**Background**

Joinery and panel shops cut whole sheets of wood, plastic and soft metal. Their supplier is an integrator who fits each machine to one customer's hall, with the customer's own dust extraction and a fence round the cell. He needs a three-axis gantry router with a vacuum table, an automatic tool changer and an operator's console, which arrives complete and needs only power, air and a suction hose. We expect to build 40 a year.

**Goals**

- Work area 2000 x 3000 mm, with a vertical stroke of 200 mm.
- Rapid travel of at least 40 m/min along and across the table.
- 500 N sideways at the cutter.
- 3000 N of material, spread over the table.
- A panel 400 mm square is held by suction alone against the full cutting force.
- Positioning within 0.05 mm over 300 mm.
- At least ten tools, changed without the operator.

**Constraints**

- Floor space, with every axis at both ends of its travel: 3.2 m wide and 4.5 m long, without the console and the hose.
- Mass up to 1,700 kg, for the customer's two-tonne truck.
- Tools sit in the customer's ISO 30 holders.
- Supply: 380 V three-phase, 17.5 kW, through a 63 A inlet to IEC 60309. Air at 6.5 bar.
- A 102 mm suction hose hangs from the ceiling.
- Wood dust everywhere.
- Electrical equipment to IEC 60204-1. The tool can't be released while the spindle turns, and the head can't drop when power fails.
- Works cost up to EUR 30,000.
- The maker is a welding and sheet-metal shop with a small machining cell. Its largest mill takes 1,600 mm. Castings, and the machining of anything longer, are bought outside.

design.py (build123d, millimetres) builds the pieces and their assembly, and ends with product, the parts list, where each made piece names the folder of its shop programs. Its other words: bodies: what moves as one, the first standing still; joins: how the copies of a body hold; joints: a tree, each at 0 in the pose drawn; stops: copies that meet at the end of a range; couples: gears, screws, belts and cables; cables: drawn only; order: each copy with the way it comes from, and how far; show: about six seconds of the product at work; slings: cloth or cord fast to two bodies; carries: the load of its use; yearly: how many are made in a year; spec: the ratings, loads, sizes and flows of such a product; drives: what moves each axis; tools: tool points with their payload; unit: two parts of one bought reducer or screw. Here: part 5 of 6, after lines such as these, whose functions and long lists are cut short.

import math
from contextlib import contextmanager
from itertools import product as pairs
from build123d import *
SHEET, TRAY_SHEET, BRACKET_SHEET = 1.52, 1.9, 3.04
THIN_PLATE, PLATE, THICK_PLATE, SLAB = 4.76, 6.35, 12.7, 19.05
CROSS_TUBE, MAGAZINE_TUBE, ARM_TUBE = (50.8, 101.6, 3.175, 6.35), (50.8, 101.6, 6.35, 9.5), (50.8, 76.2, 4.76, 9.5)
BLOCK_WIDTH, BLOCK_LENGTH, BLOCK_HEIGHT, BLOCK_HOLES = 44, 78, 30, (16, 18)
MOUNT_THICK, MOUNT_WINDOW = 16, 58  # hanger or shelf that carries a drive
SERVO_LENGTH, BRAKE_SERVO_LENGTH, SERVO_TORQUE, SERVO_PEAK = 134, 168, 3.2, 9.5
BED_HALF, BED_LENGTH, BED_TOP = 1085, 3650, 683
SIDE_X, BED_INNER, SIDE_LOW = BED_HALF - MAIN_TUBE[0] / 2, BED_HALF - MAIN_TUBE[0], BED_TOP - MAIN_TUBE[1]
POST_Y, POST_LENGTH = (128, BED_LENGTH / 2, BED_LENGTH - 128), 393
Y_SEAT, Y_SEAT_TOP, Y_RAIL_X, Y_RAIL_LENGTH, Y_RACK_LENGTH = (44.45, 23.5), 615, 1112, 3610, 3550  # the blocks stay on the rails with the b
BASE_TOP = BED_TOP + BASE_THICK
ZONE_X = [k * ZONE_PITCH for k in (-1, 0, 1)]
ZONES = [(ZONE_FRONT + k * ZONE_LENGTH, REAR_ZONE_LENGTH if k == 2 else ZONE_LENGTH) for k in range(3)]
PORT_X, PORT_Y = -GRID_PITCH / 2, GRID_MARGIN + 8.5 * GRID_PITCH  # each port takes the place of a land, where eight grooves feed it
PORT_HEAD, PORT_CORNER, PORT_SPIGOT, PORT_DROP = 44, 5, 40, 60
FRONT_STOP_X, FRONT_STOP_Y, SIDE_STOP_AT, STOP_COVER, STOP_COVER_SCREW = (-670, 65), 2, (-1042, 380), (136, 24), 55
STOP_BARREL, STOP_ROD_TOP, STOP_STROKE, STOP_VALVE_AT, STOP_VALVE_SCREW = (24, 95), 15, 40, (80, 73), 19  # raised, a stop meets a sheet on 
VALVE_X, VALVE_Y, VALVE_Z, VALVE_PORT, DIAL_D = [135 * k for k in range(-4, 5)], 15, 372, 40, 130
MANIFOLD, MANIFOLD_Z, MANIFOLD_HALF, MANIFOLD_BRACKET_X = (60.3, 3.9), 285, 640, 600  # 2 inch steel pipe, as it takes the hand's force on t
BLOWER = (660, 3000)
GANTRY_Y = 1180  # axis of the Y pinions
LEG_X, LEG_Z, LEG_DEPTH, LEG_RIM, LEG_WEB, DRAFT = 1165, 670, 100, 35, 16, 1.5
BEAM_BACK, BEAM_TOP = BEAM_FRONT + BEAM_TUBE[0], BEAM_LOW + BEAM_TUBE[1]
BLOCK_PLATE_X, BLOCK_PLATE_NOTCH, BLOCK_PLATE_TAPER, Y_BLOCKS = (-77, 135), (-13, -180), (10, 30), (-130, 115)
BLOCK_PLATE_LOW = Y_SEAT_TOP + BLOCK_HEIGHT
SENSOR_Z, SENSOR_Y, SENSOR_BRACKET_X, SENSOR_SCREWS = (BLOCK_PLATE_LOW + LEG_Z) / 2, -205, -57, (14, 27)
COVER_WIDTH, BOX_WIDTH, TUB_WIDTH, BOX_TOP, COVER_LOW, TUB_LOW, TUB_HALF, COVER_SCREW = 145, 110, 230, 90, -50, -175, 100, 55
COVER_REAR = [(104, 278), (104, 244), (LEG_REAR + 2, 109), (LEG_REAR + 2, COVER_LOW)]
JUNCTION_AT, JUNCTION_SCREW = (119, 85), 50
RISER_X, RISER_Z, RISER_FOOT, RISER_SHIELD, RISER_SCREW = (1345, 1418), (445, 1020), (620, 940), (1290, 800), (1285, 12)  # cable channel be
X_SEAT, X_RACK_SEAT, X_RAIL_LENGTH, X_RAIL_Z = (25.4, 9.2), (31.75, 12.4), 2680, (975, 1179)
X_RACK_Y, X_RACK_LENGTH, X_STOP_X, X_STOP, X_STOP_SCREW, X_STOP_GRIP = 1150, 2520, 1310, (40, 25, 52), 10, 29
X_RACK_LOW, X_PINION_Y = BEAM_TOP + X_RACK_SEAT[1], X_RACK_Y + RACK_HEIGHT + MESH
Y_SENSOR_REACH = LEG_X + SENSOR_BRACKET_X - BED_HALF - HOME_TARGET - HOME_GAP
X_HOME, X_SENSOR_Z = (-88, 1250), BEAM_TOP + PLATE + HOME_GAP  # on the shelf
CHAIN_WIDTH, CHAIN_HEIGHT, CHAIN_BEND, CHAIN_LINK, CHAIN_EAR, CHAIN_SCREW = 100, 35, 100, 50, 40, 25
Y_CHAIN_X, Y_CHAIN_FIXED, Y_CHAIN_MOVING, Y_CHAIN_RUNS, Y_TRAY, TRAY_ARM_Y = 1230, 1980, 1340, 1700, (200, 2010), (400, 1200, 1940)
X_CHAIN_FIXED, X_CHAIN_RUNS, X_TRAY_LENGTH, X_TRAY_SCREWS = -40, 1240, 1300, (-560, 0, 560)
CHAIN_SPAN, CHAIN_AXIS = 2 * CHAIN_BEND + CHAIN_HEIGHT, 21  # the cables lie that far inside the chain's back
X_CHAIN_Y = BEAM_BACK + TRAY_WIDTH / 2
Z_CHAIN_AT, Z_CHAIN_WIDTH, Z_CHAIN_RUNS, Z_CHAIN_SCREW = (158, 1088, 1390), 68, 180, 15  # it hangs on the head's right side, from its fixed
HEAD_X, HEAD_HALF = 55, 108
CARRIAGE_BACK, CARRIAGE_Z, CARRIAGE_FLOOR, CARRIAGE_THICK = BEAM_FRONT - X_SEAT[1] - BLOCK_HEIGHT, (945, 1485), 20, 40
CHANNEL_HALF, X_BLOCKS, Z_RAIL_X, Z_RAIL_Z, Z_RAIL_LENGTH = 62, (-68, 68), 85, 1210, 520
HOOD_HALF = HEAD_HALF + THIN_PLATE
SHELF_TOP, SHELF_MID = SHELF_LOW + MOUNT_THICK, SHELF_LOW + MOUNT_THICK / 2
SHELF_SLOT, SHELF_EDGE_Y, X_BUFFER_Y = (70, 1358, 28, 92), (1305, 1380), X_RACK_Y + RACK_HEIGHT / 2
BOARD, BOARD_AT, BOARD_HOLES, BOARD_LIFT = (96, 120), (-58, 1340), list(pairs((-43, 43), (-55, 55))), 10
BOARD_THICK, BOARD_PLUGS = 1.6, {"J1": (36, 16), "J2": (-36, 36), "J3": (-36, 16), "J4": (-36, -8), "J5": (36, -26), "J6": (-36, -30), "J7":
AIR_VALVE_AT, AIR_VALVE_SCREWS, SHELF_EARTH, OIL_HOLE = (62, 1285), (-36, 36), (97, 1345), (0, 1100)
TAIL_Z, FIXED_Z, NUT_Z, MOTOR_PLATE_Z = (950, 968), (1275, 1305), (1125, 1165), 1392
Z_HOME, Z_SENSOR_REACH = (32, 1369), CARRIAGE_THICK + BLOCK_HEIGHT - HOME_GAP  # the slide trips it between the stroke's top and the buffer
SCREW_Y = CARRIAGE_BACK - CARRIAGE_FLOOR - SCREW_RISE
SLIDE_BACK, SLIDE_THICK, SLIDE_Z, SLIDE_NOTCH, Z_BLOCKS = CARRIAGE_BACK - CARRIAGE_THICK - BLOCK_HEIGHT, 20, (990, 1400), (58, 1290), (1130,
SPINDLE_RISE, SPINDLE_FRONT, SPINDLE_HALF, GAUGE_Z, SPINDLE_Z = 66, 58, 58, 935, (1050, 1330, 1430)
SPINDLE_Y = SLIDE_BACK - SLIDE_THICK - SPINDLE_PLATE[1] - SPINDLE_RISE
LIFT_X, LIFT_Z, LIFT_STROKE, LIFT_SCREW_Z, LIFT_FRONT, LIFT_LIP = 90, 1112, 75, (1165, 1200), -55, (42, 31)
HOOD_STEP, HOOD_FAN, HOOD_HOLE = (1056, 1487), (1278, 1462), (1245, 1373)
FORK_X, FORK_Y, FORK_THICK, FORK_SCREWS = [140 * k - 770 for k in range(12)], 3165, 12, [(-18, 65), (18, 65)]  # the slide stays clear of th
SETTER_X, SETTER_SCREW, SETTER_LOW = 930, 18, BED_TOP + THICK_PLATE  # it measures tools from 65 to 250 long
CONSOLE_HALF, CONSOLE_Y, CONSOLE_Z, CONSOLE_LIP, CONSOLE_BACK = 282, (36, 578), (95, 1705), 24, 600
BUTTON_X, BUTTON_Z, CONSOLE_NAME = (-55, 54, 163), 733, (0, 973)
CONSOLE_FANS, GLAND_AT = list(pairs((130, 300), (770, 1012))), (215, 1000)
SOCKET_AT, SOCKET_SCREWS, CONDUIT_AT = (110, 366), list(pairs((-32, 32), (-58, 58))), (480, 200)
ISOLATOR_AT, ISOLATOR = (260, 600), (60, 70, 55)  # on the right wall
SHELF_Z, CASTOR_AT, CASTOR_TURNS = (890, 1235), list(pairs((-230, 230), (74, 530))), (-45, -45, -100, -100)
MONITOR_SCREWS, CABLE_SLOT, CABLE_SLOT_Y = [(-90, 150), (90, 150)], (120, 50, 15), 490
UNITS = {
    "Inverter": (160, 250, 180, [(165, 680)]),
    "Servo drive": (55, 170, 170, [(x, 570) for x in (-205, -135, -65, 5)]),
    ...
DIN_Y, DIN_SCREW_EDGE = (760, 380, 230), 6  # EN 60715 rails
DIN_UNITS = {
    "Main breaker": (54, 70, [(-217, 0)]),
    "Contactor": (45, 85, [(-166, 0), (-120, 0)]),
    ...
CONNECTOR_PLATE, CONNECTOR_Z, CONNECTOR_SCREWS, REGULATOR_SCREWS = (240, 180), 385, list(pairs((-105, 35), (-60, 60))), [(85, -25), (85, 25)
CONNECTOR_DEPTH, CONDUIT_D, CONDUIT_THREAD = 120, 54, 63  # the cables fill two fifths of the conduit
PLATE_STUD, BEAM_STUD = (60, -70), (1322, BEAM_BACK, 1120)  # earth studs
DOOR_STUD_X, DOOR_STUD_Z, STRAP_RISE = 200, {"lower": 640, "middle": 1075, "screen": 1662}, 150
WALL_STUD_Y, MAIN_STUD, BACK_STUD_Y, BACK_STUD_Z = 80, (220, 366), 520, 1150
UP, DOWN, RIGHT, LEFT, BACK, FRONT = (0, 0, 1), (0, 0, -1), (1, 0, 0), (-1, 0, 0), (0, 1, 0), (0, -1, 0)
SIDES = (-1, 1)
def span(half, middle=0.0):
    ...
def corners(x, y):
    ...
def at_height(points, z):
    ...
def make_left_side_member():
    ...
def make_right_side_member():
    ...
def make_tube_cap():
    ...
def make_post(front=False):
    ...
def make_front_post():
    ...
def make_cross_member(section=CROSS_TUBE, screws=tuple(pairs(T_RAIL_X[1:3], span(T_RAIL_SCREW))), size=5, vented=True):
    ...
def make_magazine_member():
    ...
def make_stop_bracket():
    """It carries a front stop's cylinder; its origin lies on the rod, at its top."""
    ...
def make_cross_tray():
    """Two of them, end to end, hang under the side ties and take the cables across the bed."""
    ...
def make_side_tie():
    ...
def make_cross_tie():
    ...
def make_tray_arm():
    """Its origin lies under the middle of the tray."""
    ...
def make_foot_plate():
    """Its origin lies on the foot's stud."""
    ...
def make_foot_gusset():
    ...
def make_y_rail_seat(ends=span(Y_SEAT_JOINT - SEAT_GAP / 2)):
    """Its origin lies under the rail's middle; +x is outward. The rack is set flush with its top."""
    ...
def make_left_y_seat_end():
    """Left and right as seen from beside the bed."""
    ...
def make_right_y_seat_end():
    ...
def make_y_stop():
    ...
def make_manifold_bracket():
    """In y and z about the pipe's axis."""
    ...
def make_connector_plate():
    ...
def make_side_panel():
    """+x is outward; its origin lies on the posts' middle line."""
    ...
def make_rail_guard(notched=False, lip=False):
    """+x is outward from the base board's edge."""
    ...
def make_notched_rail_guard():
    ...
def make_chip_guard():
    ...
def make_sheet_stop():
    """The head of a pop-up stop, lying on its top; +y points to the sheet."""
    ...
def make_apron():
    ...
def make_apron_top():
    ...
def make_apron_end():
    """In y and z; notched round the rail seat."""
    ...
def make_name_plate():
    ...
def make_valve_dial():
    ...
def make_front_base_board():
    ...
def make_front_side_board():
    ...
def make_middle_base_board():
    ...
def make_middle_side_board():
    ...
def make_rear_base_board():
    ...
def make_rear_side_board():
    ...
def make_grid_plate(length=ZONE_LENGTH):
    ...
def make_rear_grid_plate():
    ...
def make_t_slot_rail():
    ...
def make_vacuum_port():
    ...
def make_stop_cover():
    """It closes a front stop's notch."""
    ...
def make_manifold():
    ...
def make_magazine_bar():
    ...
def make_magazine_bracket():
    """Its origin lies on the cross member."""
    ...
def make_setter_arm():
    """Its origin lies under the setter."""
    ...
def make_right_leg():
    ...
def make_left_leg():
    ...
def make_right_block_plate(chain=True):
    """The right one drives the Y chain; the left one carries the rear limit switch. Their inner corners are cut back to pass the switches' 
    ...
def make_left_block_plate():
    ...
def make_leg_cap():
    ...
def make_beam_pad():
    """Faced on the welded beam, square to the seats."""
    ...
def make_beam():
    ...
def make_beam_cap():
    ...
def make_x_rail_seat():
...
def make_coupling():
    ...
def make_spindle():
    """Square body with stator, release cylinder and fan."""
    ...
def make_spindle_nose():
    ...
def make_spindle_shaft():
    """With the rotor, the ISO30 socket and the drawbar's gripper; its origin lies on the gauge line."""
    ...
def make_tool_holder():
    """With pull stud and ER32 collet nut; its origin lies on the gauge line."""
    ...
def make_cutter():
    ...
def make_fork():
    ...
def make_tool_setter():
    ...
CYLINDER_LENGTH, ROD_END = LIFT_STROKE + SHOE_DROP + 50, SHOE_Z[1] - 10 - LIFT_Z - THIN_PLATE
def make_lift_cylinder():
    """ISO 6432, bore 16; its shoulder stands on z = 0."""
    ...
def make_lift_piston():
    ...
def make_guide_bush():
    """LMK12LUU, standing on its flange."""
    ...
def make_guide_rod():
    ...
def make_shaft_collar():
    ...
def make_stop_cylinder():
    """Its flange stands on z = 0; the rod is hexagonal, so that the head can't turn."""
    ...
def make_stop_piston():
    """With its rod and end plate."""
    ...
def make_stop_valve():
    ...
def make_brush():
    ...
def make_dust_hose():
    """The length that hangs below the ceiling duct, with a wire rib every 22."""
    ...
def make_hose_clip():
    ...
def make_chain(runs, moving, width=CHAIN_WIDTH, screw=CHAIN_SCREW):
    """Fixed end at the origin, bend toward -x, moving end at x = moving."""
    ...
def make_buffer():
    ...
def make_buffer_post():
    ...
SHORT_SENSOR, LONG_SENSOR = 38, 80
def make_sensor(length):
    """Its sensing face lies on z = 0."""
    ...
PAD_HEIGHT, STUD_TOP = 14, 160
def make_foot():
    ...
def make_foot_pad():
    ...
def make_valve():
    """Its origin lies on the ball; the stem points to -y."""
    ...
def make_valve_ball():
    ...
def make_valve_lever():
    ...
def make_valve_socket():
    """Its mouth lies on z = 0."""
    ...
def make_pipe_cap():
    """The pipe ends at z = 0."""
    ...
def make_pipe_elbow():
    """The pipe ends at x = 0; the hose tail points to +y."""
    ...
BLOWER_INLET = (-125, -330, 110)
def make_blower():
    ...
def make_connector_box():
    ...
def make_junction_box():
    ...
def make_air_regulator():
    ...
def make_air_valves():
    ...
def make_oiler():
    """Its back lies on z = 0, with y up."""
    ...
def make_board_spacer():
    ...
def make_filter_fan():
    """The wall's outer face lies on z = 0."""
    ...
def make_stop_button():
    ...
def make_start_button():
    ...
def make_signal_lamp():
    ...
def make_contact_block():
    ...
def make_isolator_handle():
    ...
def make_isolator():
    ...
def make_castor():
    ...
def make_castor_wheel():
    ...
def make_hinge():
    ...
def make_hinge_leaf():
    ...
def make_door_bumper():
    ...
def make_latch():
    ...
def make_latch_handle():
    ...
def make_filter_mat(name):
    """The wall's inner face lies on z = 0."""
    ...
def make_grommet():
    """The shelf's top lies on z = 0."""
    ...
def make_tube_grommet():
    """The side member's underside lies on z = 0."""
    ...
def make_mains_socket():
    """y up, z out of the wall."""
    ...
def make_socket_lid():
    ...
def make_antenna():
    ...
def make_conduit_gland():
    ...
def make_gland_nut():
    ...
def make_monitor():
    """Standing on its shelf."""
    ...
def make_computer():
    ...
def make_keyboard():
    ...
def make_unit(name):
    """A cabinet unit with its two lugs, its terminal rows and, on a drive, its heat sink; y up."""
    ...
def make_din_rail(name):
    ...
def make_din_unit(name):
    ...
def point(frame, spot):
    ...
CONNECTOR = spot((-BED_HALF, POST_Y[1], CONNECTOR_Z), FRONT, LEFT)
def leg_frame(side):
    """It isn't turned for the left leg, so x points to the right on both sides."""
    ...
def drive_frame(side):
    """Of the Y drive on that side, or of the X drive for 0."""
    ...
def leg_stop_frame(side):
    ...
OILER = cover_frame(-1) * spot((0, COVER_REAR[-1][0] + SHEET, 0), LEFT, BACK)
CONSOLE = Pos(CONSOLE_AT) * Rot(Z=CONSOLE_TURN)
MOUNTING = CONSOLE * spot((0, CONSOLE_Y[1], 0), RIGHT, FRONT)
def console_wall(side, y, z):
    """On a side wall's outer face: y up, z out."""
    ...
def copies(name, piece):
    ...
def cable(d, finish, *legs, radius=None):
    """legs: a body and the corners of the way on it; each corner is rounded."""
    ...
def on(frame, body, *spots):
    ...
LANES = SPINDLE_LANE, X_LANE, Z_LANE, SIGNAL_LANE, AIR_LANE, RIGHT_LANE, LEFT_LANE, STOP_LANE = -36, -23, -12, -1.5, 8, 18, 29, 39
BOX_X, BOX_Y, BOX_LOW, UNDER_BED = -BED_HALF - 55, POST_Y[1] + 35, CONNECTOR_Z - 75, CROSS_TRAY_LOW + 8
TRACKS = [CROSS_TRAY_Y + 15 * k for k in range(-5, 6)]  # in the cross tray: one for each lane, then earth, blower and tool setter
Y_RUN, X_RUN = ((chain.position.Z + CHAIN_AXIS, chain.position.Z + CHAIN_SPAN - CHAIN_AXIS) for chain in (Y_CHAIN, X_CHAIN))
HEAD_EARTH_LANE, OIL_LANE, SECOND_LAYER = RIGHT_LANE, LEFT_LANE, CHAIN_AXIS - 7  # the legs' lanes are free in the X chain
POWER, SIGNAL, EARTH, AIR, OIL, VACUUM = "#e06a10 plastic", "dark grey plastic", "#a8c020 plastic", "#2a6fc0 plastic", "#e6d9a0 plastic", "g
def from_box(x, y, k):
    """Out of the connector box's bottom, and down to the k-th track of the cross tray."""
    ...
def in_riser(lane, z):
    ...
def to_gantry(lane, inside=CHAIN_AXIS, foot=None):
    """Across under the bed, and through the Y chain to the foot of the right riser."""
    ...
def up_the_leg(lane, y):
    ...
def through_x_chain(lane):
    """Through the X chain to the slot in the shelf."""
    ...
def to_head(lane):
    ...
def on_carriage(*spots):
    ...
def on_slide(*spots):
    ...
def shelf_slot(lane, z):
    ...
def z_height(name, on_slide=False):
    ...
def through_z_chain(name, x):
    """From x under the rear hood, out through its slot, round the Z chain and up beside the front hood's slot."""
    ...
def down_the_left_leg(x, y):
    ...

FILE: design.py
def gantry_cables():
    plug = lambda side: on(drive_frame(side), "gantry", *[(side * x, 49, MOTOR_FACE + SERVO_LENGTH - 30) for x in (110, 14)])
    socket = lambda side, y, x=175: on(leg_frame(side), "gantry", *[(side * u, JUNCTION_AT[1] + y, 12) for u in (x, JUNCTION_AT[0] + 14)])
    tray = X_CHAIN_Y + CHAIN_WIDTH / 2
    found = [
        cable(10, POWER, *to_gantry(RIGHT_LANE), ("gantry", in_riser(RIGHT_LANE, 540), (1378, GANTRY_Y + 170, 590)), plug(1)),
        cable(10, POWER, *to_gantry(LEFT_LANE), up_the_leg(LEFT_LANE, tray + 7), down_the_left_leg(1378, tray + 7), plug(-1)),
        cable(6, SIGNAL, *to_gantry(STOP_LANE), ("gantry", in_riser(STOP_LANE, 520), (1340, GANTRY_Y + 115, 590)), socket(1, 30)),
        cable(6, SIGNAL, ("gantry", *socket(1, 10, 188)[:0:-1], (1353, GANTRY_Y + 95, 575), (1353, tray + 17, 575), (1353, tray + 17, X_RUN[0])), down_the_left_leg(1353, tray + 17), ("gantry", (-1340, GANTRY_Y + 115, 585)), socket(-1, 30)),
    ]
    z, under, tail = SENSOR_Z - LEG_Z, BLOCK_PLATE_LOW - LEG_Z - 9, SENSOR_BRACKET_X + SHORT_SENSOR - Y_SENSOR_REACH
    behind = COVER_REAR[-1][0] + BLOCK_PLATE_NOTCH[1] - SENSOR_Y
    limit = [(tail, behind, z), (-14, behind, z), (-14, behind, under), (-14, behind - 40, under), (160, behind - 40, under), (160, behind - 40, 12)]
    found.append(cable(3, SIGNAL, on(leg_frame(-1), "gantry", *[(-x, y, z) for x, y, z in limit]), socket(-1, 10, 160)))
    for side in SIDES:
        home = [(tail, SENSOR_Y, z), (-22, SENSOR_Y, z), (-22, SENSOR_Y, under), (160, SENSOR_Y, under), (160, SENSOR_Y, 12)]
        found.append(cable(3, SIGNAL, on(leg_frame(side), "gantry", *[(side * x, y, z) for x, y, z in home]), socket(side, -10, 160)))
        button = on(leg_stop_frame(side), "gantry", (0, 0, -SHEET - 46), (0, 0, -75))
        found.append(cable(5, SIGNAL, button, on(leg_frame(side), "gantry", (side * 119, -70, 90), (side * 119, JUNCTION_AT[1] - 30, 90), (side * 119, JUNCTION_AT[1] - 30, 24))))
    return found


def head_cables():
    z_plug, x_plug = MOTOR_PLATE_Z + MOUNT_THICK + BRAKE_SERVO_LENGTH - 30, SHELF_TOP + MOTOR_FACE + SERVO_LENGTH - 30
    (valves_x, valves_y), valves_top = AIR_VALVE_AT, SHELF_TOP + 85
    into_spindle = lambda name, x, y, z=SPINDLE_Z[2]: on_slide((x, SPINDLE_Y + y, z_height(name, True)), (x, SPINDLE_Y + y, z))

    def plug(name, z):
        """From a plug of the head board up to that height."""
        x, y = (a + b for a, b in zip(BOARD_AT, BOARD_PLUGS[name]))
        return [(x, y, SHELF_TOP + BOARD_LIFT + BOARD_THICK), (x, y, z)]

    def from_valve(name, k, y):
        x = valves_x + 19 * k
        return [on_carriage(*[(x, valves_y + y, z) for z in (valves_top, z_height(name))]), *through_z_chain(name, max(x, 55))]

    found = [
        cable(12, POWER, *to_head(SPINDLE_LANE), on_carriage(shelf_slot(SPINDLE_LANE, z_height("spindle"))), *through_z_chain("spindle", SHELF_SLOT[0]), into_spindle("spindle", 85, 0, SPINDLE_Z[2] - 17)),
        cable(10, POWER, *to_head(X_LANE), on_carriage(shelf_slot(X_LANE, 1390), (0, X_CHAIN_Y + X_LANE, x_plug), (0, X_PINION_Y + 58, x_plug))),
        cable(10, POWER, *to_head(Z_LANE), on_carriage(shelf_slot(Z_LANE, z_plug), (0, X_PINION_Y, z_plug), (0, SCREW_Y + 58, z_plug))),
        cable(9, SIGNAL, *to_head(SIGNAL_LANE), on_carriage(shelf_slot(SIGNAL_LANE, 1345), *plug("J1", 1345)[::-1])),
        cable(8, AIR, *to_head(AIR_LANE), on_carriage(shelf_slot(AIR_LANE, 1305), (valves_x + 19, valves_y + 45, 1305), (valves_x + 19, valves_y + 14, 1305))),
        cable(4, SIGNAL, on_carriage(*plug("J2", 1325), (*X_HOME, 1325), (*X_HOME, X_SENSOR_Z + LONG_SENSOR))),
        cable(4, SIGNAL, on_carriage(*plug("J3", Z_HOME[1]), (-70, CARRIAGE_BACK + 30, Z_HOME[1]), (Z_HOME[0], CARRIAGE_BACK + 30, Z_HOME[1]), (Z_HOME[0], CARRIAGE_BACK + LONG_SENSOR - Z_SENSOR_REACH, Z_HOME[1]))),
        cable(6, SIGNAL, on_carriage(*plug("J4", 1330), *[(-60, X_CHAIN_Y - 30, z) for z in (1385, z_height("signal"))], (60, 1265, z_height("signal"))), *through_z_chain("signal", 60), into_spindle("signal", -40, -20)),
        cable(5, SIGNAL, on_carriage(*plug("J5", 1375), (valves_x - 19, valves_y + 8, 1375), (valves_x - 19, valves_y + 8, valves_top))),
        cable(5, SIGNAL, on_carriage(*plug("J6", 1360), (-52, X_PINION_Y + 80, z_plug), (-52, SCREW_Y + 49, z_plug), (-14, SCREW_Y + 49, z_plug))),
        cable(3, SIGNAL, on_carriage(*plug("J7", 1400), (-45, *HOOD_FAN), (24 - HOOD_HALF - SHEET, *HOOD_FAN))),
        cable(6, AIR, *from_valve("drawbar", -1, -7), into_spindle("drawbar", 15, -25)),
        cable(6, AIR, *from_valve("blast", 0, -7), into_spindle("blast", 38, -25)),
    ]
    for k, (name, port) in enumerate((("shoe up", 14), ("shoe down", CYLINDER_LENGTH - 12))):  # a tee over the spindle feeds the left cylinder
        x, y, z, tee = 67 + 5 * k, SPINDLE_Y - 52 + 10 * k, LIFT_Z + THIN_PLATE + port, SPINDLE_Z[2] + 6
        down = lambda side, top: on_slide((side * x, y, top), (side * LIFT_X, y, z), (side * LIFT_X, SPINDLE_Y - 25, z))
        found += [cable(4, AIR, *from_valve(name, 1, 4 - 8 * k), down(1, z_height(name, True))), cable(4, AIR, on_slide((x, y, tee)), down(-1, tee))]
    return found


def earth_leads():
    """From the connector box's earth bar to the bed, the gantry and the head; the guides carry no current."""
    x, y, z = BEAM_STUD
    lug, lane = STUD_LENGTH - 3, X_CHAIN_Y + HEAD_EARTH_LANE
    box_side, riser = CONNECTOR_SCREWS[-1][0] - 9, (RISER_X[0] + 16, GANTRY_Y + 220)
    to_shelf = on_carriage(shelf_slot(HEAD_EARTH_LANE, SHELF_TOP + 45), (*SHELF_EARTH, SHELF_TOP + 45), (*SHELF_EARTH, SHELF_TOP + LOCK_WASHERS[5][2] + BUTTON_HEADS[5][1]))
    return [
        cable(6, EARTH, on(CONNECTOR, "frame", *[(u, PLATE_STUD[1], PLATE + lug) for u in (box_side, PLATE_STUD[0] - 3)])),
        cable(6, EARTH, *to_gantry(STOP_LANE, SECOND_LAYER, (*riser, Y_RUN[1] + 16)), ("gantry", (*riser, 860), (riser[0], y + lug, 950), (riser[0], y + lug, z), (x + 3, y + lug, z))),
        cable(4, EARTH, ("gantry", (x, y + lug, z - 3), (x, y + lug, z - 50), (x, lane, X_RUN[0])), *through_x_chain(HEAD_EARTH_LANE), to_shelf),
    ]

def oil_lines():
    """A feed to each group of guide blocks, and a link within it; tees and metering nipples aren't drawn"""
    nipple, half, tray_end, under_tray = BLOCK_HEIGHT - 6, BLOCK_LENGTH / 2, X_TRAY_LENGTH + 15, X_TRAY_LOW - 16
    y_oil, x_oil, z_oil = Y_SEAT_TOP + nipple, CARRIAGE_BACK + 6, SLIDE_BACK + 6
    (front, rear), behind = (GANTRY_Y + y for y in Y_BLOCKS), GANTRY_Y + 225
    to_y_block = lambda side: [(side * (Y_RAIL_X + 32), y, y_oil) for y in (behind, GANTRY_Y - 10)] + [(side * Y_RAIL_X, y, y_oil) for y in (GANTRY_Y - 50, front + half)]

    def along_tray(k, x):
        """From the pump's top up into the tray, and along in front of the chain."""
        lane = BEAM_BACK + 12 + 6 * k
        return [*on(OILER, "gantry", *[(24 + 8 * k, z, 15) for z in (50, under_tray - LEG_Z)])[1:], *[(-tray_end - 6 * k, lane, z) for z in (under_tray, X_RUN[0])], (x, lane, X_RUN[0])]

    block_end = X_BLOCKS[1] - half
    to_x_block = on_carriage(shelf_slot(OIL_LANE, 1360), (-52, 1300, 1360), (-52, 1115, 1340), (*OIL_HOLE, 1300), (*OIL_HOLE, X_RAIL_Z[0]), (-block_end, x_oil, X_RAIL_Z[0]))
    low, high, over, tee = Z_BLOCKS[0] + half, Z_BLOCKS[1] - half, z_height("oil", True), SLIDE_BACK - 36
    to_z_block = lambda x: on_slide((x, z_oil, over), (x, z_oil, Z_BLOCKS[1] + half))
    to_z_chain = on_carriage(shelf_slot(OIL_LANE, 1320), *[(100, X_CHAIN_Y + OIL_LANE, z) for z in (1380, z_height("oil"))])
    ways = [
        [("gantry", (-LEG_X - COVER_WIDTH / 2 + 38, behind, y_oil), *to_y_block(-1))],
        [("gantry", *along_tray(0, tray_end), (tray_end, BEAM_BACK + 12, under_tray), (tray_end, behind, under_tray), (tray_end, behind, y_oil), *to_y_block(1))],
        *[[("gantry", (x, front + half, y_oil), (x, rear - half, y_oil))] for x in span(Y_RAIL_X)],
        [("gantry", *along_tray(1, 80), (80, X_CHAIN_Y + OIL_LANE, X_RUN[0])), *through_x_chain(OIL_LANE), to_x_block],
        *[[on_carriage((-block_end, x_oil, z), (block_end, x_oil, z))] for z in X_RAIL_Z],
        [to_z_chain, *through_z_chain("oil", 100), on_slide((102, Z_CHAIN_AT[1] - CHAIN_SPAN + CHAIN_AXIS, over), (102, tee, over)), to_z_block(Z_RAIL_X)],
        [on_slide((102, tee, over), (-Z_RAIL_X, tee, over)), to_z_block(-Z_RAIL_X)],
        *[[on_slide((x, z_oil, low), (x, z_oil, high))] for x in span(Z_RAIL_X)],
        [on_slide((-Z_RAIL_X, z_oil, low + 16), (-62, z_oil, low + 16), (-45, SCREW_Y - 15, NUT_Z[1] + 5), (-27, SCREW_Y - 11, NUT_Z[1] + 5))],  # to the port in the nut's flange
    ]
    return [cable(4, OIL, *legs) for legs in ways]


def bed_cables():
    blower, gland, floor = Pos(BLOWER), console_wall(1, *CONDUIT_AT), CONDUIT_D / 2 + 1
    (valve_x, valve_y), inlet_x = STOP_VALVE_AT, BLOWER[0] + BLOWER_INLET[0]
    inside, under_members, barrel_end = -BED_INNER - 22, BED_TOP - CROSS_TUBE[1] - 16, BED_TOP - STOP_BARREL[1]
    to_front_stop = lambda x: [(x, FRONT_STOP_Y, z) for z in (under_members, barrel_end)]
    found = [
        cable(CONDUIT_D, "black plastic", on(gland, "frame", (0, 0, -14), (0, 0, 250)), ("frame", (BOX_X - 170, 1150, floor), (BOX_X - 40, BOX_Y - 25, floor), (BOX_X - 40, BOX_Y - 25, BOX_LOW))),
        cable(4, SIGNAL, on(CONNECTOR, "frame", (REGULATOR_SCREWS[0][0] + 12, 10, 33), (CONNECTOR_SCREWS[-1][0] - 9, 10, 33))),  # pressure switch
        cable(12, POWER, ("frame", *from_box(-25, 22, 9), (BLOWER[0] - 370, TRACKS[9], UNDER_BED), (BLOWER[0] - 290, TRACKS[9], 230)), on(blower, "frame", (-290, 230, 390), (-55, 230, 390))),
        cable(4, SIGNAL, ("frame", *from_box(20, 22, 10), *[(SETTER_X, TRACKS[10], z) for z in (UNDER_BED, under_members)], (SETTER_X - 60, FORK_Y, under_members), *[(SETTER_X - x, FORK_Y, SETTER_LOW + 25) for x in (60, 20)])),
        cable(63, VACUUM, ("frame", *[(MANIFOLD_HALF + 36, y, MANIFOLD_Z) for y in (VALVE_Y + 75, 400)], *[(inlet_x, y, z) for y, z in ((1000, 33), (2270, 33), (2520, BLOWER_INLET[2]))]), on(blower, "frame", BLOWER_INLET)),
        cable(4, SIGNAL, on(CONNECTOR, "frame", *[(x, valve_y - 7, 45) for x in (CONNECTOR_SCREWS[-1][0] - 9, valve_x - 11)])),
        cable(4, AIR, on(CONNECTOR, "frame", (118, 60, 33), (118, valve_y, 33), (valve_x + 11, valve_y, 33))),
        cable(4, AIR, on(CONNECTOR, "frame", (valve_x, valve_y - 9, 55), (valve_x, -160, 55), (valve_x + 50, -225, 55)), ("frame", *[(inside, POST_Y[1] - valve_x - 50, z) for z in (160, 495)], (inside, SIDE_STOP_AT[1], 495), *[(*SIDE_STOP_AT, z) for z in (495, barrel_end)])),
        cable(4, AIR, ("frame", (inside, SIDE_STOP_AT[1] + 40, 495), (inside + 65, 330, under_members), (FRONT_STOP_X[0], 130, under_members), *to_front_stop(FRONT_STOP_X[0]))),
        cable(4, AIR, ("frame", *[(x, 60, under_members) for x in FRONT_STOP_X], *to_front_stop(FRONT_STOP_X[1]))),
    ]
    for k, (x, row) in enumerate(zip(VALVE_X, (0, 1, 2, 1, 0, 2, 2, 1, 0))):
        port, low = (ZONE_X[k // 3] + PORT_X, ZONES[row][0] + PORT_Y), BASE_TOP - PORT_DROP - 120
        way = [(x, VALVE_Y, VALVE_Z + 36), (x, VALVE_Y, low), *[(x, port[1] - 500, low)] * (row > 0), (*port, low), (*port, BASE_TOP - PORT_DROP + 20)]
        found.append(cable(PORT_SPIGOT, VACUUM, ("frame", *way), radius=120))
    return found


def beside_hinges(door, low, high):
    """From the cabinet up beside a door's hinges, where the lead only twists as the door opens."""
    return on(CONSOLE, "frame", (246, WALL_STUD_Y, low), (246, 30, low)), on(CONSOLE, f"{door} door", (246, 18, high))


def console_cables():
    """In the mounting plate's frame; each lead leaves its terminal forward."""

    def terminal(name, end, k=0, x=0):
        """end: 1 for a unit's upper row, -1 for its lower."""
        if name in DIN_UNITS:
            _, depth, spots = DIN_UNITS[name]
            return spots[k][0] + x, DIN_Y[spots[k][1]] + 32 * end, depth - 18
        _, height, depth, spots = UNITS[name]
        return spots[k][0] + x, spots[k][1] + end * (height / 2 - 12), depth + 10

    def lead(d, start, *rest, level=None, colour=None, then=()):
        """To another terminal, or on through the given corners."""
        level = level or 200 + 4 * d
        way = rest if len(rest) != 1 else [(*rest[0][:2], level), rest[0]]
        return cable(d, colour or (POWER if d > 6 else SIGNAL), on(MOUNTING, "frame", start, (*start[:2], level), *way), *then)

    def to_conduit(y, z):
        spot = (CONDUIT_AT[1] + y, forward(CONDUIT_AT[0]) + z)
        return (130, spot[0], 240), (130, *spot), (CONSOLE_HALF - 14, *spot)

    forward = lambda y: CONSOLE_Y[1] - y
    inlet, stud_tip = (SOCKET_AT[1], forward(SOCKET_AT[0])), CONSOLE_INNER - STUD_LENGTH
    main_stud = (MAIN_STUD[1], forward(MAIN_STUD[0]))
    isolator = lambda up: (CONSOLE_INNER - ISOLATOR[2] / 2, ISOLATOR_AT[1] + up, forward(ISOLATOR_AT[0]))
    through_shelf = lambda x, z: [(x, 850, 130), (x, 850, forward(CABLE_SLOT_Y)), (x, z, forward(CABLE_SLOT_Y))]
    found = [
        cable(16, POWER, on(MOUNTING, "frame", (CONSOLE_HALF, *inlet), (190, *inlet), isolator(-130), isolator(-ISOLATOR[1] / 2))),
        lead(16, terminal("Main breaker", 1), isolator(130), isolator(ISOLATOR[1] / 2), level=300),
        lead(14, terminal("Main breaker", -1), terminal("Mains filter", -1), level=290),
        lead(14, terminal("Mains filter", 1), terminal("Contactor", 1), level=275),
        lead(12, terminal("Contactor", -1), terminal("Contactor", 1, 1), level=130),
        lead(12, terminal("Contactor", -1, 1, 14), terminal("Spindle breaker", 1)),
        lead(10, terminal("Spindle breaker", -1), terminal("Inverter", 1)),
        *[lead(7, terminal("Contactor", -1, 1, 7 * k - 18), terminal("Branch breaker", 1, k + 1), level=250 + 8 * k) for k in range(4)],
        *[lead(7, terminal("Branch breaker", -1, k + 1), terminal("Servo drive", 1, k), level=215 + 8 * k) for k in range(4)],
        lead(12, terminal("Mains filter", 1, x=18), terminal("Blower starter", 1), level=255),
        lead(7, terminal("Mains filter", 1, x=-18), terminal("Branch breaker", 1), level=120),
        lead(7, terminal("Branch breaker", -1, x=-4), terminal("Power supply", 1, x=70), level=100),
        lead(7, terminal("Branch breaker", -1, x=4), terminal("Terminal strip", -1, x=4), level=210),
        lead(7, terminal("Inverter", -1, x=50), terminal("Braking resistor", 1)),
        lead(5, terminal("Power supply", -1), terminal("Motion controller", 1), level=90),
        lead(5, terminal("Power supply", 1), terminal("Terminal strip", -1, x=-14)),
        lead(4, terminal("Power supply", 1, x=20), terminal("Head breaker", -1), level=225),
        lead(4, terminal("Head breaker", 1), terminal("Terminal strip", 1, x=4), level=100),
        lead(4, terminal("Terminal strip", 1, x=-14), terminal("Safety relay", 1), level=125),
        *[lead(4, terminal("Safety relay", 1, x=4 * k - 8), terminal("Contactor", 1, k, 17), level=135 + 6 * k) for k in range(2)],
        lead(4, terminal("Safety relay", -1, x=8), terminal("Inverter", -1, x=-65)),
        lead(4, terminal("Safety relay", -1, x=14), terminal("Motion controller", 1, x=-20), level=240),
        *[lead(4, terminal("Safety relay", -1, x=-20 + 3 * k), terminal("Servo drive", 1, k, 16), level=196 + 5 * k) for k in range(4)],
        lead(4, terminal("Safety relay", 1, x=14), terminal("Terminal strip", 1, x=-20), level=140),
        lead(4, terminal("Servo drive", 1, 3, -16), terminal("Terminal strip", -1, x=-20), level=230),  # the Z drive's brake output
        lead(3, terminal("Inverter", -1, x=-35), terminal("Terminal strip", 1, x=-17), level=264),  # tool release, from the standstill contact
        lead(8, terminal("Motion controller", -1, x=40), terminal("Terminal strip", -1, x=-5), level=280, colour=SIGNAL),
        lead(4, terminal("Motion controller", 1, x=-40), terminal("Blower starter", -1, x=-16)),
        *[lead(6, terminal("Motion controller", 1, x=20 * k + 15), terminal("Servo drive", -1, k, -12)) for k in range(4)],
        lead(6, terminal("Motion controller", -1, x=80), terminal("Inverter", -1, x=-50), level=310),
        lead(12, terminal("Inverter", -1), *to_conduit(0, 0), level=330),
        lead(12, terminal("Blower starter", -1), *to_conduit(13, 0), level=345),
        lead(9, terminal("Terminal strip", -1, x=-9), *to_conduit(-13, 0), level=300, colour=SIGNAL),
        lead(6, terminal("Terminal strip", -1, x=8), *to_conduit(-18, 11), level=380),
        *[lead(10, terminal("Servo drive", -1, k, 10), *to_conduit(y, z), level=300 + 11 * k) for k, (y, z) in enumerate(corners(6, 12))],
        lead(6, terminal("Motion controller", -1, x=-80), (-30, 800, 280), *through_shelf(-30, SHELF_Z[0] + 50), (-30, SHELF_Z[0] + 50, forward(450)), level=280),
        lead(6, terminal("Terminal strip", 1), *through_shelf(30, SHELF_Z[0] + 50), (30, SHELF_Z[0] + 50, forward(450)), level=130),
        lead(6, terminal("Terminal strip", 1, x=-7), *through_shelf(15, 1420), (15, 1420, forward(70)), level=130),
        cable(6, SIGNAL, on(CONSOLE, "frame", (0, 450, SHELF_Z[0] + 70), (0, CABLE_SLOT_Y, SHELF_Z[0] + 70), (0, CABLE_SLOT_Y, 1400), (0, 70, 1400))),
        cable(4, SIGNAL, on(CONSOLE, "frame", (10 - CONSOLE_HALF, *GLAND_AT), (-200, *GLAND_AT), (-200, 330, SHELF_Z[0] + 50), (-85, 330, SHELF_Z[0] + 50))),
        cable(6, EARTH, on(CONSOLE, "frame", (CONSOLE_HALF, SOCKET_AT[0] + 11, SOCKET_AT[1]), (235, SOCKET_AT[0] + 11, SOCKET_AT[1]), (235, *MAIN_STUD), (stud_tip, *MAIN_STUD))),
        lead(6, terminal("Terminal strip", -1, x=19), (215, *main_stud), (stud_tip, *main_stud), level=230, colour=EARTH),
        lead(6, terminal("Terminal strip", -1, x=12), *to_conduit(18, -12), level=365, colour=EARTH),
    ]
    for k, x in enumerate(BUTTON_X):
        high = BUTTON_Z + 6 * k - 6
        on_door = on(CONSOLE, "lower door", (215, 70, high), (x, 70, high), (x, SHEET + 46, high))
        found.append(lead(4, terminal("Safety relay", -1, x=5 * k - 8), level=360, then=[*beside_hinges("lower", high - 2 * STRAP_RISE, high), on_door]))
    for name, z in DOOR_STUD_Z.items():
        start, end = on(CONSOLE, "frame", (stud_tip, WALL_STUD_Y, z - STRAP_RISE)), on(CONSOLE, f"{name} door", (DOOR_STUD_X + 3, SHEET + STUD_LENGTH - 3, z))
        found.append(cable(4, EARTH, start, *beside_hinges(name, z - STRAP_RISE, z), end))
    low = BACK_STUD_Z - STRAP_RISE
    found.append(cable(4, EARTH, on(CONSOLE, "frame", (-stud_tip, BACK_STUD_Y, low), (-240, BACK_STUD_Y, low), (-DOOR_STUD_X, 560, BACK_STUD_Z), (-DOOR_STUD_X, CONSOLE_BACK - SHEET - STUD_LENGTH, BACK_STUD_Z))))
    for k, (y, z) in enumerate(CONSOLE_FANS):
        way = through_shelf(-45, z + 20) if z > SHELF_Z[0] else [(-180, 835, 150)]
        found.append(lead(3, terminal("Terminal strip", 1, x=8 + 4 * k), *way, (-220, z, forward(y)), (24 - CONSOLE_HALF, z, forward(y)), level=150))
    return found


if __name__ == "__main__":
    assembly = Compound(children=[
        *copies("Left side member", make_left_side_member()),  # Left side member
        *copies("Cross member", make_cross_member()),  # Cross member
        *copies("Magazine member", make_magazine_member()),  # Magazine member
        *copies("Right side member", make_right_side_member()),  # Right side member
        *copies("Tube cap", make_tube_cap()),  # Tube cap
        *copies("Left Y seat end", make_left_y_seat_end()),  # Left Y seat end
        *copies("Y rail seat", make_y_rail_seat()),  # Y rail seat
        *copies("Right Y seat end", make_right_y_seat_end()),  # Right Y seat end
        *copies("Front post", make_front_post()),  # Front post
        *copies("Foot plate", make_foot_plate()),  # Foot plate
        *copies("Foot gusset", make_foot_gusset()),  # Foot gusset
        *copies("Post", make_post()),  # Post
        *copies("Side tie", make_side_tie()),  # Side tie
        *copies("Cross tie", make_cross_tie()),  # Cross tie
        *copies("Cross tray", make_cross_tray()),  # Cross tray
        *copies("Stop bracket", make_stop_bracket()),  # Stop bracket
        *copies("Tray arm", make_tray_arm()),  # Tray arm
        *copies("Manifold bracket", make_manifold_bracket()),  # Manifold bracket
        *copies("Manifold", make_manifold()),  # Manifold
        *copies("Pipe cap", make_pipe_cap()),  # Pipe cap
        *copies("Pipe elbow", make_pipe_elbow()),  # Pipe elbow
        *copies("Valve socket", make_valve_socket()),  # Valve socket
        *copies("Connector plate", make_connector_plate()),  # Connector plate
        *copies("Earth stud", make_earth_stud()),  # Earth stud
        *copies("Lock washer M6", make_ring(*LOCK_WASHERS[6])),  # Lock washer M6
        *copies("Nut M6", make_nut("M6")),  # Nut M6
        *copies("Levelling foot", make_foot()),  # Levelling foot
        *copies("Foot pad", make_foot_pad()),  # Foot pad
        *copies("Nut M20", make_nut("M20")),  # Nut M20
        *copies("Side panel", make_side_panel()),  # Side panel
        *copies("Button screw M5x10", make_button_screw(5, 10)),  # Button screw M5x10
        *copies("Y rail", make_rail(Y_RAIL_LENGTH)),  # Y rail
        *copies("Cap screw M5x16", make_cap_screw(5, 16)),  # Cap screw M5x16
        *copies("Guide block", make_guide_block()),  # Guide block
        *copies("Block seal", make_block_seal()),  # Block seal
        *copies("Y rack", make_rack(Y_RACK_LENGTH)),  # Y rack
        *copies("Cap screw M6x25", make_cap_screw(6, 25)),  # Cap screw M6x25
        *copies("Y stop", make_y_stop()),  # Y stop
        *copies("Cap screw M8x40", make_cap_screw(8, 40)),  # Cap screw M8x40
        *copies("Cap screw M6x10", make_cap_screw(6, 10)),  # Cap screw M6x10
        *copies("Connector box", make_connector_box()),  # Connector box
        *copies("Air regulator", make_air_regulator()),  # Air regulator
        *copies("Stop valve", make_stop_valve()),  # Stop valve
        *copies("Cap screw M4x12", make_cap_screw(4, 12)),  # Cap screw M4x12
        *copies("Valve", make_valve()),  # Valve
        *copies("Valve ball", make_valve_ball()),  # Valve ball
        *copies("Blower", make_blower()),  # Blower
        *copies("Apron", make_apron()),  # Apron
        *copies("Apron top", make_apron_top()),  # Apron top
        *copies("Apron end", make_apron_end()),  # Apron end
        *copies("Valve dial", make_valve_dial()),  # Valve dial
        *copies("Name plate", make_name_plate()),  # Name plate
        *copies("Tapping screw 3.5x9.5", make_tapping_screw(3.5, 9.5)),  # Tapping screw 3.5x9.5
        *copies("Valve lever", make_valve_lever()),  # Valve lever
        *copies("Thin nut M8", make_nut("M8")),  # Thin nut M8
        *copies("Drive hanger", make_drive_hanger()),  # Drive hanger
        *copies("Dowel", make_dowel(8)),  # Dowel
        *copies("Left block plate", make_left_block_plate()),  # Left block plate
        *copies("Cap screw M8x70", make_cap_screw(8, 70)),  # Cap screw M8x70
        *copies("Pinion guard", make_pinion_guard()),  # Pinion guard
        *copies("Cap screw M5x40", make_cap_screw(5, 40)),  # Cap screw M5x40
        *copies("Buffer", make_buffer()),  # Buffer
        *copies("Junction box", make_junction_box()),  # Junction box
        *copies("Left leg", make_left_leg()),  # Left leg
        *copies("Cap screw M10x40", make_cap_screw(10, 40)),  # Cap screw M10x40
        *copies("Leg cap", make_leg_cap()),  # Leg cap
        *copies("Cap screw M10x25", make_cap_screw(10, 25)),  # Cap screw M10x25
        *copies("Sensor bracket", make_sensor_bracket()),  # Sensor bracket
        *copies("Button screw M4x10", make_button_screw(4, 10)),  # Button screw M4x10
        *copies("Short home switch", make_sensor(SHORT_SENSOR)),  # Short home switch
        *copies("Thin nut M12x1", make_nut("M12x1")),  # Thin nut M12x1
        *copies("Cap screw M5x20", make_cap_screw(5, 20)),  # Cap screw M5x20
        *copies("Right block plate", make_right_block_plate()),  # Right block plate
        *copies("Y chain driver", make_y_chain_driver()),  # Y chain driver
        *copies("Cap screw M6x30", make_cap_screw(6, 30)),  # Cap screw M6x30
        *copies("Right leg", make_right_leg()),  # Right leg
        *copies("Drive plate", make_drive_plate()),  # Drive plate
        *copies("Reducer", make_reducer()),  # Reducer
        *copies("Reducer output", make_reducer_output()),  # Reducer output
        *copies("Reducer input", make_reducer_input()),  # Reducer input
        *copies("Cap screw M6x16", make_cap_screw(6, 16)),  # Cap screw M6x16
        *copies("Pinion", make_pinion()),  # Pinion
        *copies("End washer", make_end_washer()),  # End washer
        *copies("Countersunk screw M6x16", make_countersunk_screw(6, 16)),  # Countersunk screw M6x16
        *copies("Set screw M6x8", make_set_screw()),  # Set screw M6x8
        *copies("Servo motor", make_servo(SERVO_LENGTH)),  # Servo motor
        *copies("Servo rotor", make_servo_rotor()),  # Servo rotor
        *copies("Cap screw M6x20", make_cap_screw(6, 20)),  # Cap screw M6x20
        *copies("Eccentric bush", make_eccentric_bush()),  # Eccentric bush
        *copies("Washer M6", make_ring(6.4, 12, 1.6)),  # Washer M6
        *copies("Front base board", make_front_base_board()),  # Front base board
        *copies("Front side board", make_front_side_board()),  # Front side board
        *copies("Middle base board", make_middle_base_board()),  # Middle base board
        *copies("Middle side board", make_middle_side_board()),  # Middle side board
        *copies("Rear base board", make_rear_base_board()),  # Rear base board
        *copies("Rear side board", make_rear_side_board()),  # Rear side board
        *copies("T-slot rail", make_t_slot_rail()),  # T-slot rail
        *copies("Countersunk screw M5x20", make_countersunk_screw(5, 20)),  # Countersunk screw M5x20
        *copies("Grid plate", make_grid_plate()),  # Grid plate
        *copies("Button screw M5x16", make_button_screw(5, 16)),  # Button screw M5x16
        *copies("Vacuum port", make_vacuum_port()),  # Vacuum port
        *copies("Rear grid plate", make_rear_grid_plate()),  # Rear grid plate
        *copies("Notched rail guard", make_notched_rail_guard()),  # Notched rail guard
        *copies("Rail guard", make_rail_guard()),  # Rail guard
        *copies("Chip guard", make_chip_guard()),  # Chip guard
        *copies("Tube grommet", make_tube_grommet()),  # Tube grommet
        *copies("Stop cylinder", make_stop_cylinder()),  # Stop cylinder
        *copies("Stop piston", make_stop_piston()),  # Stop piston
        *copies("Cap screw M5x10", make_cap_screw(5, 10)),  # Cap screw M5x10
        *copies("Front stop", make_sheet_stop()),  # Front stop
        *copies("Cap screw M4x10", make_cap_screw(4, 10)),  # Cap screw M4x10
        *copies("Side stop", make_sheet_stop()),  # Side stop
        *copies("Stop cover", make_stop_cover()),  # Stop cover
        *copies("Beam", make_beam()),  # Beam
        *copies("X rail seat", make_x_rail_seat()),  # X rail seat
        *copies("Left X rack seat", make_left_x_rack_seat()),  # Left X rack seat
        *copies("X rack seat", make_x_rack_seat()),  # X rack seat
        *copies("Beam pad", make_beam_pad()),  # Beam pad
        *copies("Beam cap", make_beam_cap()),  # Beam cap
        *copies("Cap screw M10x35", make_cap_screw(10, 35)),  # Cap screw M10x35
        *copies("Spring pin", make_spring_pin()),  # Spring pin
        *copies("X rail", make_rail(X_RAIL_LENGTH)),  # X rail
        *copies("X rack", make_rack(X_RACK_LENGTH)),  # X rack
        *copies("X stop", make_x_stop()),  # X stop
        *copies("X dog", make_x_dog()),  # X dog
        *copies("Button screw M5x12", make_button_screw(5, 12)),  # Button screw M5x12
        *copies("X tray", make_x_tray()),  # X tray
        *copies("Carriage", make_carriage()),  # Carriage
        *copies("Short dowel", make_dowel(6)),  # Short dowel
        *copies("Shelf", make_shelf()),  # Shelf
        *copies("Lock washer M5", make_ring(*LOCK_WASHERS[5])),  # Lock washer M5
        *copies("Long home switch", make_sensor(LONG_SENSOR)),  # Long home switch
        *copies("Air valves", make_air_valves()),  # Air valves
        *copies("Board spacer", make_board_spacer()),  # Board spacer
        *copies("Head board", make_head_board()),  # Head board
        *copies("Cap screw M3x6", make_cap_screw(3, 6)),  # Cap screw M3x6
        *copies("Z rail", make_rail(Z_RAIL_LENGTH)),  # Z rail
        *copies("Ball screw", make_ball_screw()),  # Ball screw
        *copies("Ball nut", make_ball_nut()),  # Ball nut
        *copies("Nut housing", make_nut_housing()),  # Nut housing
        *copies("Fixed housing", make_fixed_housing()),  # Fixed housing
        *copies("Z buffer", make_z_buffer()),  # Z buffer
        *copies("Bearing 7202 inner ring", make_ring(15, 22, 11)),  # Bearing 7202 inner ring
        *copies("Bearing 7202 outer ring", make_ring(22.1, 35, 11)),  # Bearing 7202 outer ring
        *copies("Bearing cover", make_bearing_cover()),  # Bearing cover
        *copies("Locknut", make_locknut()),  # Locknut
        *copies("Tail housing", make_tail_housing()),  # Tail housing
        *copies("Bearing 6002 inner ring", make_ring(15, 20.4, 9)),  # Bearing 6002 inner ring
        *copies("Bearing 6002 outer ring", make_ring(20.5, 32, 9)),  # Bearing 6002 outer ring
        *copies("Coupling", make_coupling()),  # Coupling
        *copies("Cap screw M6x55", make_cap_screw(6, 55)),  # Cap screw M6x55
        *copies("Motor plate", make_motor_plate()),  # Motor plate
        *copies("Brake servo motor", make_servo(BRAKE_SERVO_LENGTH)),  # Brake servo motor
        *copies("Brake servo rotor", make_servo_rotor()),  # Brake servo rotor
        *copies("Slide", make_slide()),  # Slide
        *copies("Spindle", make_spindle()),  # Spindle
        *copies("Spindle nose", make_spindle_nose()),  # Spindle nose
        *copies("Spindle shaft", make_spindle_shaft()),  # Spindle shaft
        *copies("Tool holder", make_tool_holder()),  # Tool holder
        *copies("Cutter", make_cutter()),  # Cutter
        *copies("Spindle plate", make_spindle_plate()),  # Spindle plate
        *copies("Cap screw M8x20", make_cap_screw(8, 20)),  # Cap screw M8x20
        *copies("Cap screw M8x30", make_cap_screw(8, 30)),  # Cap screw M8x30
        *copies("Left lift bracket", make_left_lift_bracket()),  # Left lift bracket
        *copies("Bracket lip", make_bracket_lip()),  # Bracket lip
        *copies("Guide bush", make_guide_bush()),  # Guide bush
        *copies("Guide rod", make_guide_rod()),  # Guide rod
        *copies("Shaft collar", make_shaft_collar()),  # Shaft collar
        *copies("Lift cylinder", make_lift_cylinder()),  # Lift cylinder
        *copies("Lift piston", make_lift_piston()),  # Lift piston
        *copies("Thin nut M16x1.5", make_nut("M16x1.5")),  # Thin nut M16x1.5
        *copies("Right lift bracket", make_right_lift_bracket()),  # Right lift bracket
        *copies("Shoe plate", make_shoe_plate()),  # Shoe plate
        *copies("Shoe ring", make_shoe_ring()),  # Shoe ring
        *copies("Shoe duct", make_shoe_duct()),  # Shoe duct
        *copies("Tapping screw 4.8x19", make_tapping_screw(4.8, 19)),  # Tapping screw 4.8x19
        *copies("Brush", make_brush()),  # Brush
        *copies("Cap screw M6x70", make_cap_screw(6, 70)),  # Cap screw M6x70
        *copies("Cap screw M8x16", make_cap_screw(8, 16)),  # Cap screw M8x16
        *copies("Carriage cheek", make_carriage_cheek()),  # Carriage cheek
        *copies("Y tray", make_y_tray()),  # Y tray
        *copies("Y chain", make_chain(Y_CHAIN_RUNS, Y_CHAIN_MOVING - Y_CHAIN_FIXED)),  # Y chain
        *copies("Button screw M6x16", make_button_screw(6, 16)),  # Button screw M6x16
        *copies("X chain", make_chain(X_CHAIN_RUNS, HEAD_X - X_CHAIN_FIXED)),  # X chain
        *copies("X chain driver", make_x_chain_driver()),  # X chain driver
        *copies("Fixed chain bracket", make_fixed_chain_bracket()),  # Fixed chain bracket
        *copies("Button screw M5x20", make_button_screw(5, 20)),  # Button screw M5x20
        *copies("Moving chain bracket", make_moving_chain_bracket()),  # Moving chain bracket
        *copies("Z chain", make_chain(Z_CHAIN_RUNS, 0, Z_CHAIN_WIDTH, Z_CHAIN_SCREW)),  # Z chain
        *copies("Cover side", make_cover_side()),  # Cover side
        *copies("Cover front", make_cover_front()),  # Cover front
        *copies("Oiler cover rear", make_oiler_cover_rear()),  # Oiler cover rear

        *copies("Motor box", make_motor_box()),  # Motor box
        *copies("Motor box end", make_motor_box_end()),  # Motor box end
        *copies("Motor tub", make_motor_tub()),  # Motor tub
        *copies("Stop collar", make_ring(22.4, 60, 1)),  # Stop collar
        *copies("Stop button", make_stop_button()),  # Stop button
        *copies("Contact block", make_contact_block()),  # Contact block
        *copies("Left riser", make_left_riser()),  # Left riser
        *copies("Cover rear", make_cover_rear()),  # Cover rear
        *copies("Right riser", make_right_riser()),  # Right riser
        *copies("Oiler", make_oiler()),  # Oiler
        *copies("Hood roof", make_hood_roof()),  # Hood roof
        *copies("Hood fan side", make_hood_fan_side()),  # Hood fan side
        *copies("Hood side", make_hood_side()),  # Hood side
        *copies("Filter fan", make_filter_fan()),  # Filter fan
        *copies("Buffer post", make_buffer_post()),  # Buffer post
        *copies("Front hood", make_front_hood()),  # Front hood
        *copies("Front hood lid", make_front_hood_lid()),  # Front hood lid
        *copies("Hose clip", make_hose_clip()),  # Hose clip
        *copies("Dust hose", make_dust_hose()),  # Dust hose
        *copies("Magazine bracket", make_magazine_bracket()),  # Magazine bracket
        *copies("Magazine bar", make_magazine_bar()),  # Magazine bar
        *copies("Tool fork", make_fork()),  # Tool fork
        *copies("Setter arm", make_setter_arm()),  # Setter arm
        *copies("Tool setter", make_tool_setter()),  # Tool setter
        *copies("Console left side", make_console_left_side()),  # Console left side
        *copies("Console floor", make_console_floor()),  # Console floor
        *copies("Console roof", make_console_roof()),  # Console roof
        *copies("Console shelf", make_console_shelf()),  # Console shelf
        *copies("Console right side", make_console_right_side()),  # Console right side
        *copies("Roof strip", make_roof_strip()),  # Roof strip
        *copies("Fascia", make_fascia()),  # Fascia
        *copies("Fascia rib", make_fascia_rib()),  # Fascia rib
        *copies("Grommet", make_grommet()),  # Grommet
        *copies("Door bumper", make_door_bumper()),  # Door bumper
        *copies("Upper filter mat", make_filter_mat("Upper filter mat")),  # Upper filter mat
        *copies("Lower filter mat", make_filter_mat("Lower filter mat")),  # Lower filter mat
        *copies("Monitor", make_monitor()),  # Monitor
        *copies("Lower door", make_lower_door()),  # Lower door
        *copies("Door rib", make_door_rib()),  # Door rib
        *copies("Latch", make_latch()),  # Latch
        *copies("Latch handle", make_latch_handle()),  # Latch handle
        *copies("Start button", make_start_button()),  # Start button
        *copies("Signal lamp", make_signal_lamp()),  # Signal lamp
        *copies("Hinge", make_hinge()),  # Hinge
        *copies("Hinge leaf", make_hinge_leaf()),  # Hinge leaf
        *copies("Latch cam", make_latch_cam()),  # Latch cam
        *copies("Button screw M6x10", make_button_screw(6, 10)),  # Button screw M6x10
        *copies("Middle door", make_middle_door()),  # Middle door
        *copies("Green door rib", make_door_rib()),  # Green door rib
        *copies("Screen door", make_screen_door()),  # Screen door
        *copies("Window pane", make_window_pane()),  # Window pane
        *copies("Castor", make_castor()),  # Castor
        *copies("Castor wheel", make_castor_wheel()),  # Castor wheel
        *copies("Nut M10", make_nut("M10")),  # Nut M10
        *copies("Antenna", make_antenna()),  # Antenna
        *copies("Conduit gland", make_conduit_gland()),  # Conduit gland
        *copies("Gland nut", make_gland_nut()),  # Gland nut
        *copies("Isolator handle", make_isolator_handle()),  # Isolator handle
        *copies("Isolator", make_isolator()),  # Isolator
        *copies("Mains socket", make_mains_socket()),  # Mains socket
        *copies("Socket lid", make_socket_lid()),  # Socket lid
        *copies("Keyboard", make_keyboard()),  # Keyboard
        *copies("Computer", make_computer()),  # Computer
        *copies("Mounting plate", make_mounting_plate()),  # Mounting plate
        *copies("Inverter", make_unit("Inverter")),  # Inverter
        *copies("Servo drive", make_unit("Servo drive")),  # Servo drive
        *copies("Braking resistor", make_unit("Braking resistor")),  # Braking resistor
        *copies("Mains filter", make_unit("Mains filter")),  # Mains filter
        *copies("Power supply", make_unit("Power supply")),  # Power supply
        *copies("Motion controller", make_unit("Motion controller")),  # Motion controller
        *copies("DIN rail", make_din_rail("DIN rail")),  # DIN rail
        *copies("Short DIN rail", make_din_rail("Short DIN rail")),  # Short DIN rail
        *copies("Main breaker", make_din_unit("Main breaker")),  # Main breaker
        *copies("Contactor", make_din_unit("Contactor")),  # Contactor
        *copies("Blower starter", make_din_unit("Blower starter")),  # Blower starter
        *copies("Safety relay", make_din_unit("Safety relay")),  # Safety relay
        *copies("Terminal strip", make_din_unit("Terminal strip")),  # Terminal strip
        *copies("Head breaker", make_din_unit("Head breaker")),  # Head breaker
        *copies("Spindle breaker", make_din_unit("Spindle breaker")),  # Spindle breaker
        *copies("Branch breaker", make_din_unit("Branch breaker")),  # Branch breaker
        *copies("Console back", make_console_back()),  # Console back
    ])


# ================================================================ product

LIGHT, DARK, BLACK, GREEN, BEIGE, WHITE = "#c9cacc paint", "#4a4c4e paint", "#1a1a1a paint", "#58b410 paint", "#d6d2ca paint", "#e8e8e8 paint"
STEEL, SHEET_STEEL, ALUMINIUM = "mild steel S235", "steel DC01", "aluminium 6061-T6"
MADE = [
    (STEEL, LIGHT, "Left side member, Right side member, Cross member, Magazine member, Tube cap, Y rail seat, Left Y seat end, Right Y seat end, Front post, Post, Foot plate, Foot gusset, Side tie, Cross tie, "
                   "Tray arm, Stop bracket, Manifold, Manifold bracket, Connector plate, Beam, X rail seat, X rack seat, Left X rack seat, Beam pad, Beam cap, Magazine bracket, Magazine bar, Setter arm"),
    (STEEL, "zinc steel", "Y stop, X stop, X dog, Sensor bracket, Latch cam"),
    (STEEL, BLACK, "Stop cover, Fixed chain bracket, Moving chain bracket"),
    (STEEL, WHITE, "Left lift bracket, Right lift bracket, Bracket lip, Shoe plate"),
    (STEEL, BEIGE, "Console floor"),
    ("steel C45", "blackened steel", "Fixed housing, Tail housing, Bearing cover"),
    ("cast iron", LIGHT, "Left leg, Right leg"),
    (SHEET_STEEL, DARK, "Apron, Apron top, Cover side, Cover front, Cover rear, Oiler cover rear, Motor box, Motor box end, Motor tub, Left riser, Right riser"),
    (SHEET_STEEL, LIGHT, "Cross tray"),
    (SHEET_STEEL, BLACK, "Apron end, Side panel, Name plate, Y tray, X tray"),
    (SHEET_STEEL, "#8c9094 paint", "Rail guard, Notched rail guard, Chip guard"),
    (SHEET_STEEL, WHITE, "Shoe ring"),
    (SHEET_STEEL, GREEN, "Hood roof, Hood side, Hood fan side, Front hood, Front hood lid, Middle door"),
    (SHEET_STEEL, BEIGE, "Console left side, Console right side, Console back, Console roof, Roof strip, Console shelf, Lower door, Screen door, Fascia, Door rib, Fascia rib"),
    ("galvanised steel DX51D", "zinc steel", "Mounting plate"),
    (ALUMINIUM, "aluminium", "Left block plate, Right block plate, Leg cap, Drive hanger, Drive plate, Pinion guard, Y chain driver, X chain driver, Carriage, Carriage cheek, Shelf, "
                             "Nut housing, Motor plate, Slide, Spindle plate"),
    (ALUMINIUM, BLACK, "Front stop"),
    ("aluminium 6063-T6", "aluminium", "T-slot rail"),
    ("phenolic laminate", "#161616 plastic", "Front base board, Front side board, Middle base board, Middle side board, Rear base board, Rear side board"),
    ("phenolic laminate", "#333436 plastic", "Grid plate, Rear grid plate"),
    ("PVC", "#f0ecd8 plastic", "Vacuum port"),
    ("ABS", "#f2d60c plastic", "Valve dial"),
    ("PETG", "white plastic", "Shoe duct"),
    ("acrylic", "clear", "Window pane"),
    ("FR4", "green plastic", "Head board"),
]
PITCH = {3: 0.5, 4: 0.7, 5: 0.8, 6: 1, 8: 1.25, 10: 1.5, 20: 2.5}


def thread(male, d, start, way, length, pitch=None):
    return {"male": male, "d": d, "pitch": pitch or PITCH[d], "from": list(start), "to": point(Pos(start), Vector(way) * length)}


def tapped(d, points, way, length):
    return [thread(False, d, p, way, length) for p in points]


def bought(name, finish, grams, material="steel", threads=None):
    return {"bought": name, "finish": finish, "material": material, "grams": grams, **({"threads": threads} if threads else {})}


GUIDE, RACKS = "profile rail guide, size 20, with sealed ball blocks", "helical rack and pinion set, module 1.5, 30 teeth, hardened and ground"
REDUCER, BALL_SCREW = "planetary reducer, size 90, 10:1", "ball screw 20 x 10 with flanged nut and machined ends"
SERVO = "AC servo motor 1 kW, 230 V 5 A, 3.2 Nm, 3000 rpm, with 17-bit encoder"
BRAKE_SERVO, SPINDLE_UNIT = SERVO + " and 24 V holding brake", "ISO30 tool-changing spindle motor 6 kW, 380 V 13 A, 18000 rpm, with drawbar, fan and thermal switch"
CYLINDER, BALL_VALVE = "air cylinder ISO 6432, bore 16, stroke 100, rod extended by 22", "ball valve DN25, G1 male to 40 mm hose tail"
FOOT, CASTOR, SOCKET = "levelling foot M20 with rubber pad", "swivel castor 60 with brake and M10 stem", "appliance inlet IEC 60309, 400 V 63 A, 5 poles"
STOP_UNIT = "pop-up stop cylinder with flange, bore 20, stroke 40, single-acting with return spring, non-rotating rod and end plate"
ISOLATOR_UNIT = "main isolator, 3 poles, 400 V 63 A, with padlockable handle for a 22 mm hole"
LATCH = "snap-in swing-handle cabinet latch with detent and 8 mm square drive"
TOOL = "preset tool: ISO30 ER32 collet holder with pull stud and 8 mm router cutter"
PANEL_THREAD, SENSOR = [thread(True, 22, (0, 0, 0), DOWN, 18, 1)], "inductive switch M12, 24 V, PNP, 4 mm on all metals"
BLACK_PLASTIC, GREY_PLASTIC = "black plastic", "light grey plastic"
BOUGHT = {
    "Levelling foot": bought(FOOT, "zinc steel", 1500, threads=[thread(True, 20, (0, 0, STUD_TOP), DOWN, 104)]),
    "Foot pad": bought(FOOT, "#d9752b rubber", 210, "rubber"),
    **{f"{axis} rail": bought(GUIDE, "steel", round(2.21 * length)) for axis, length in zip("YXZ", (Y_RAIL_LENGTH, X_RAIL_LENGTH, Z_RAIL_LENGTH))},
    "Guide block": bought(GUIDE, "steel", 300, threads=tapped(5, at_height(corners(*BLOCK_HOLES), BLOCK_HEIGHT), DOWN, 8)),
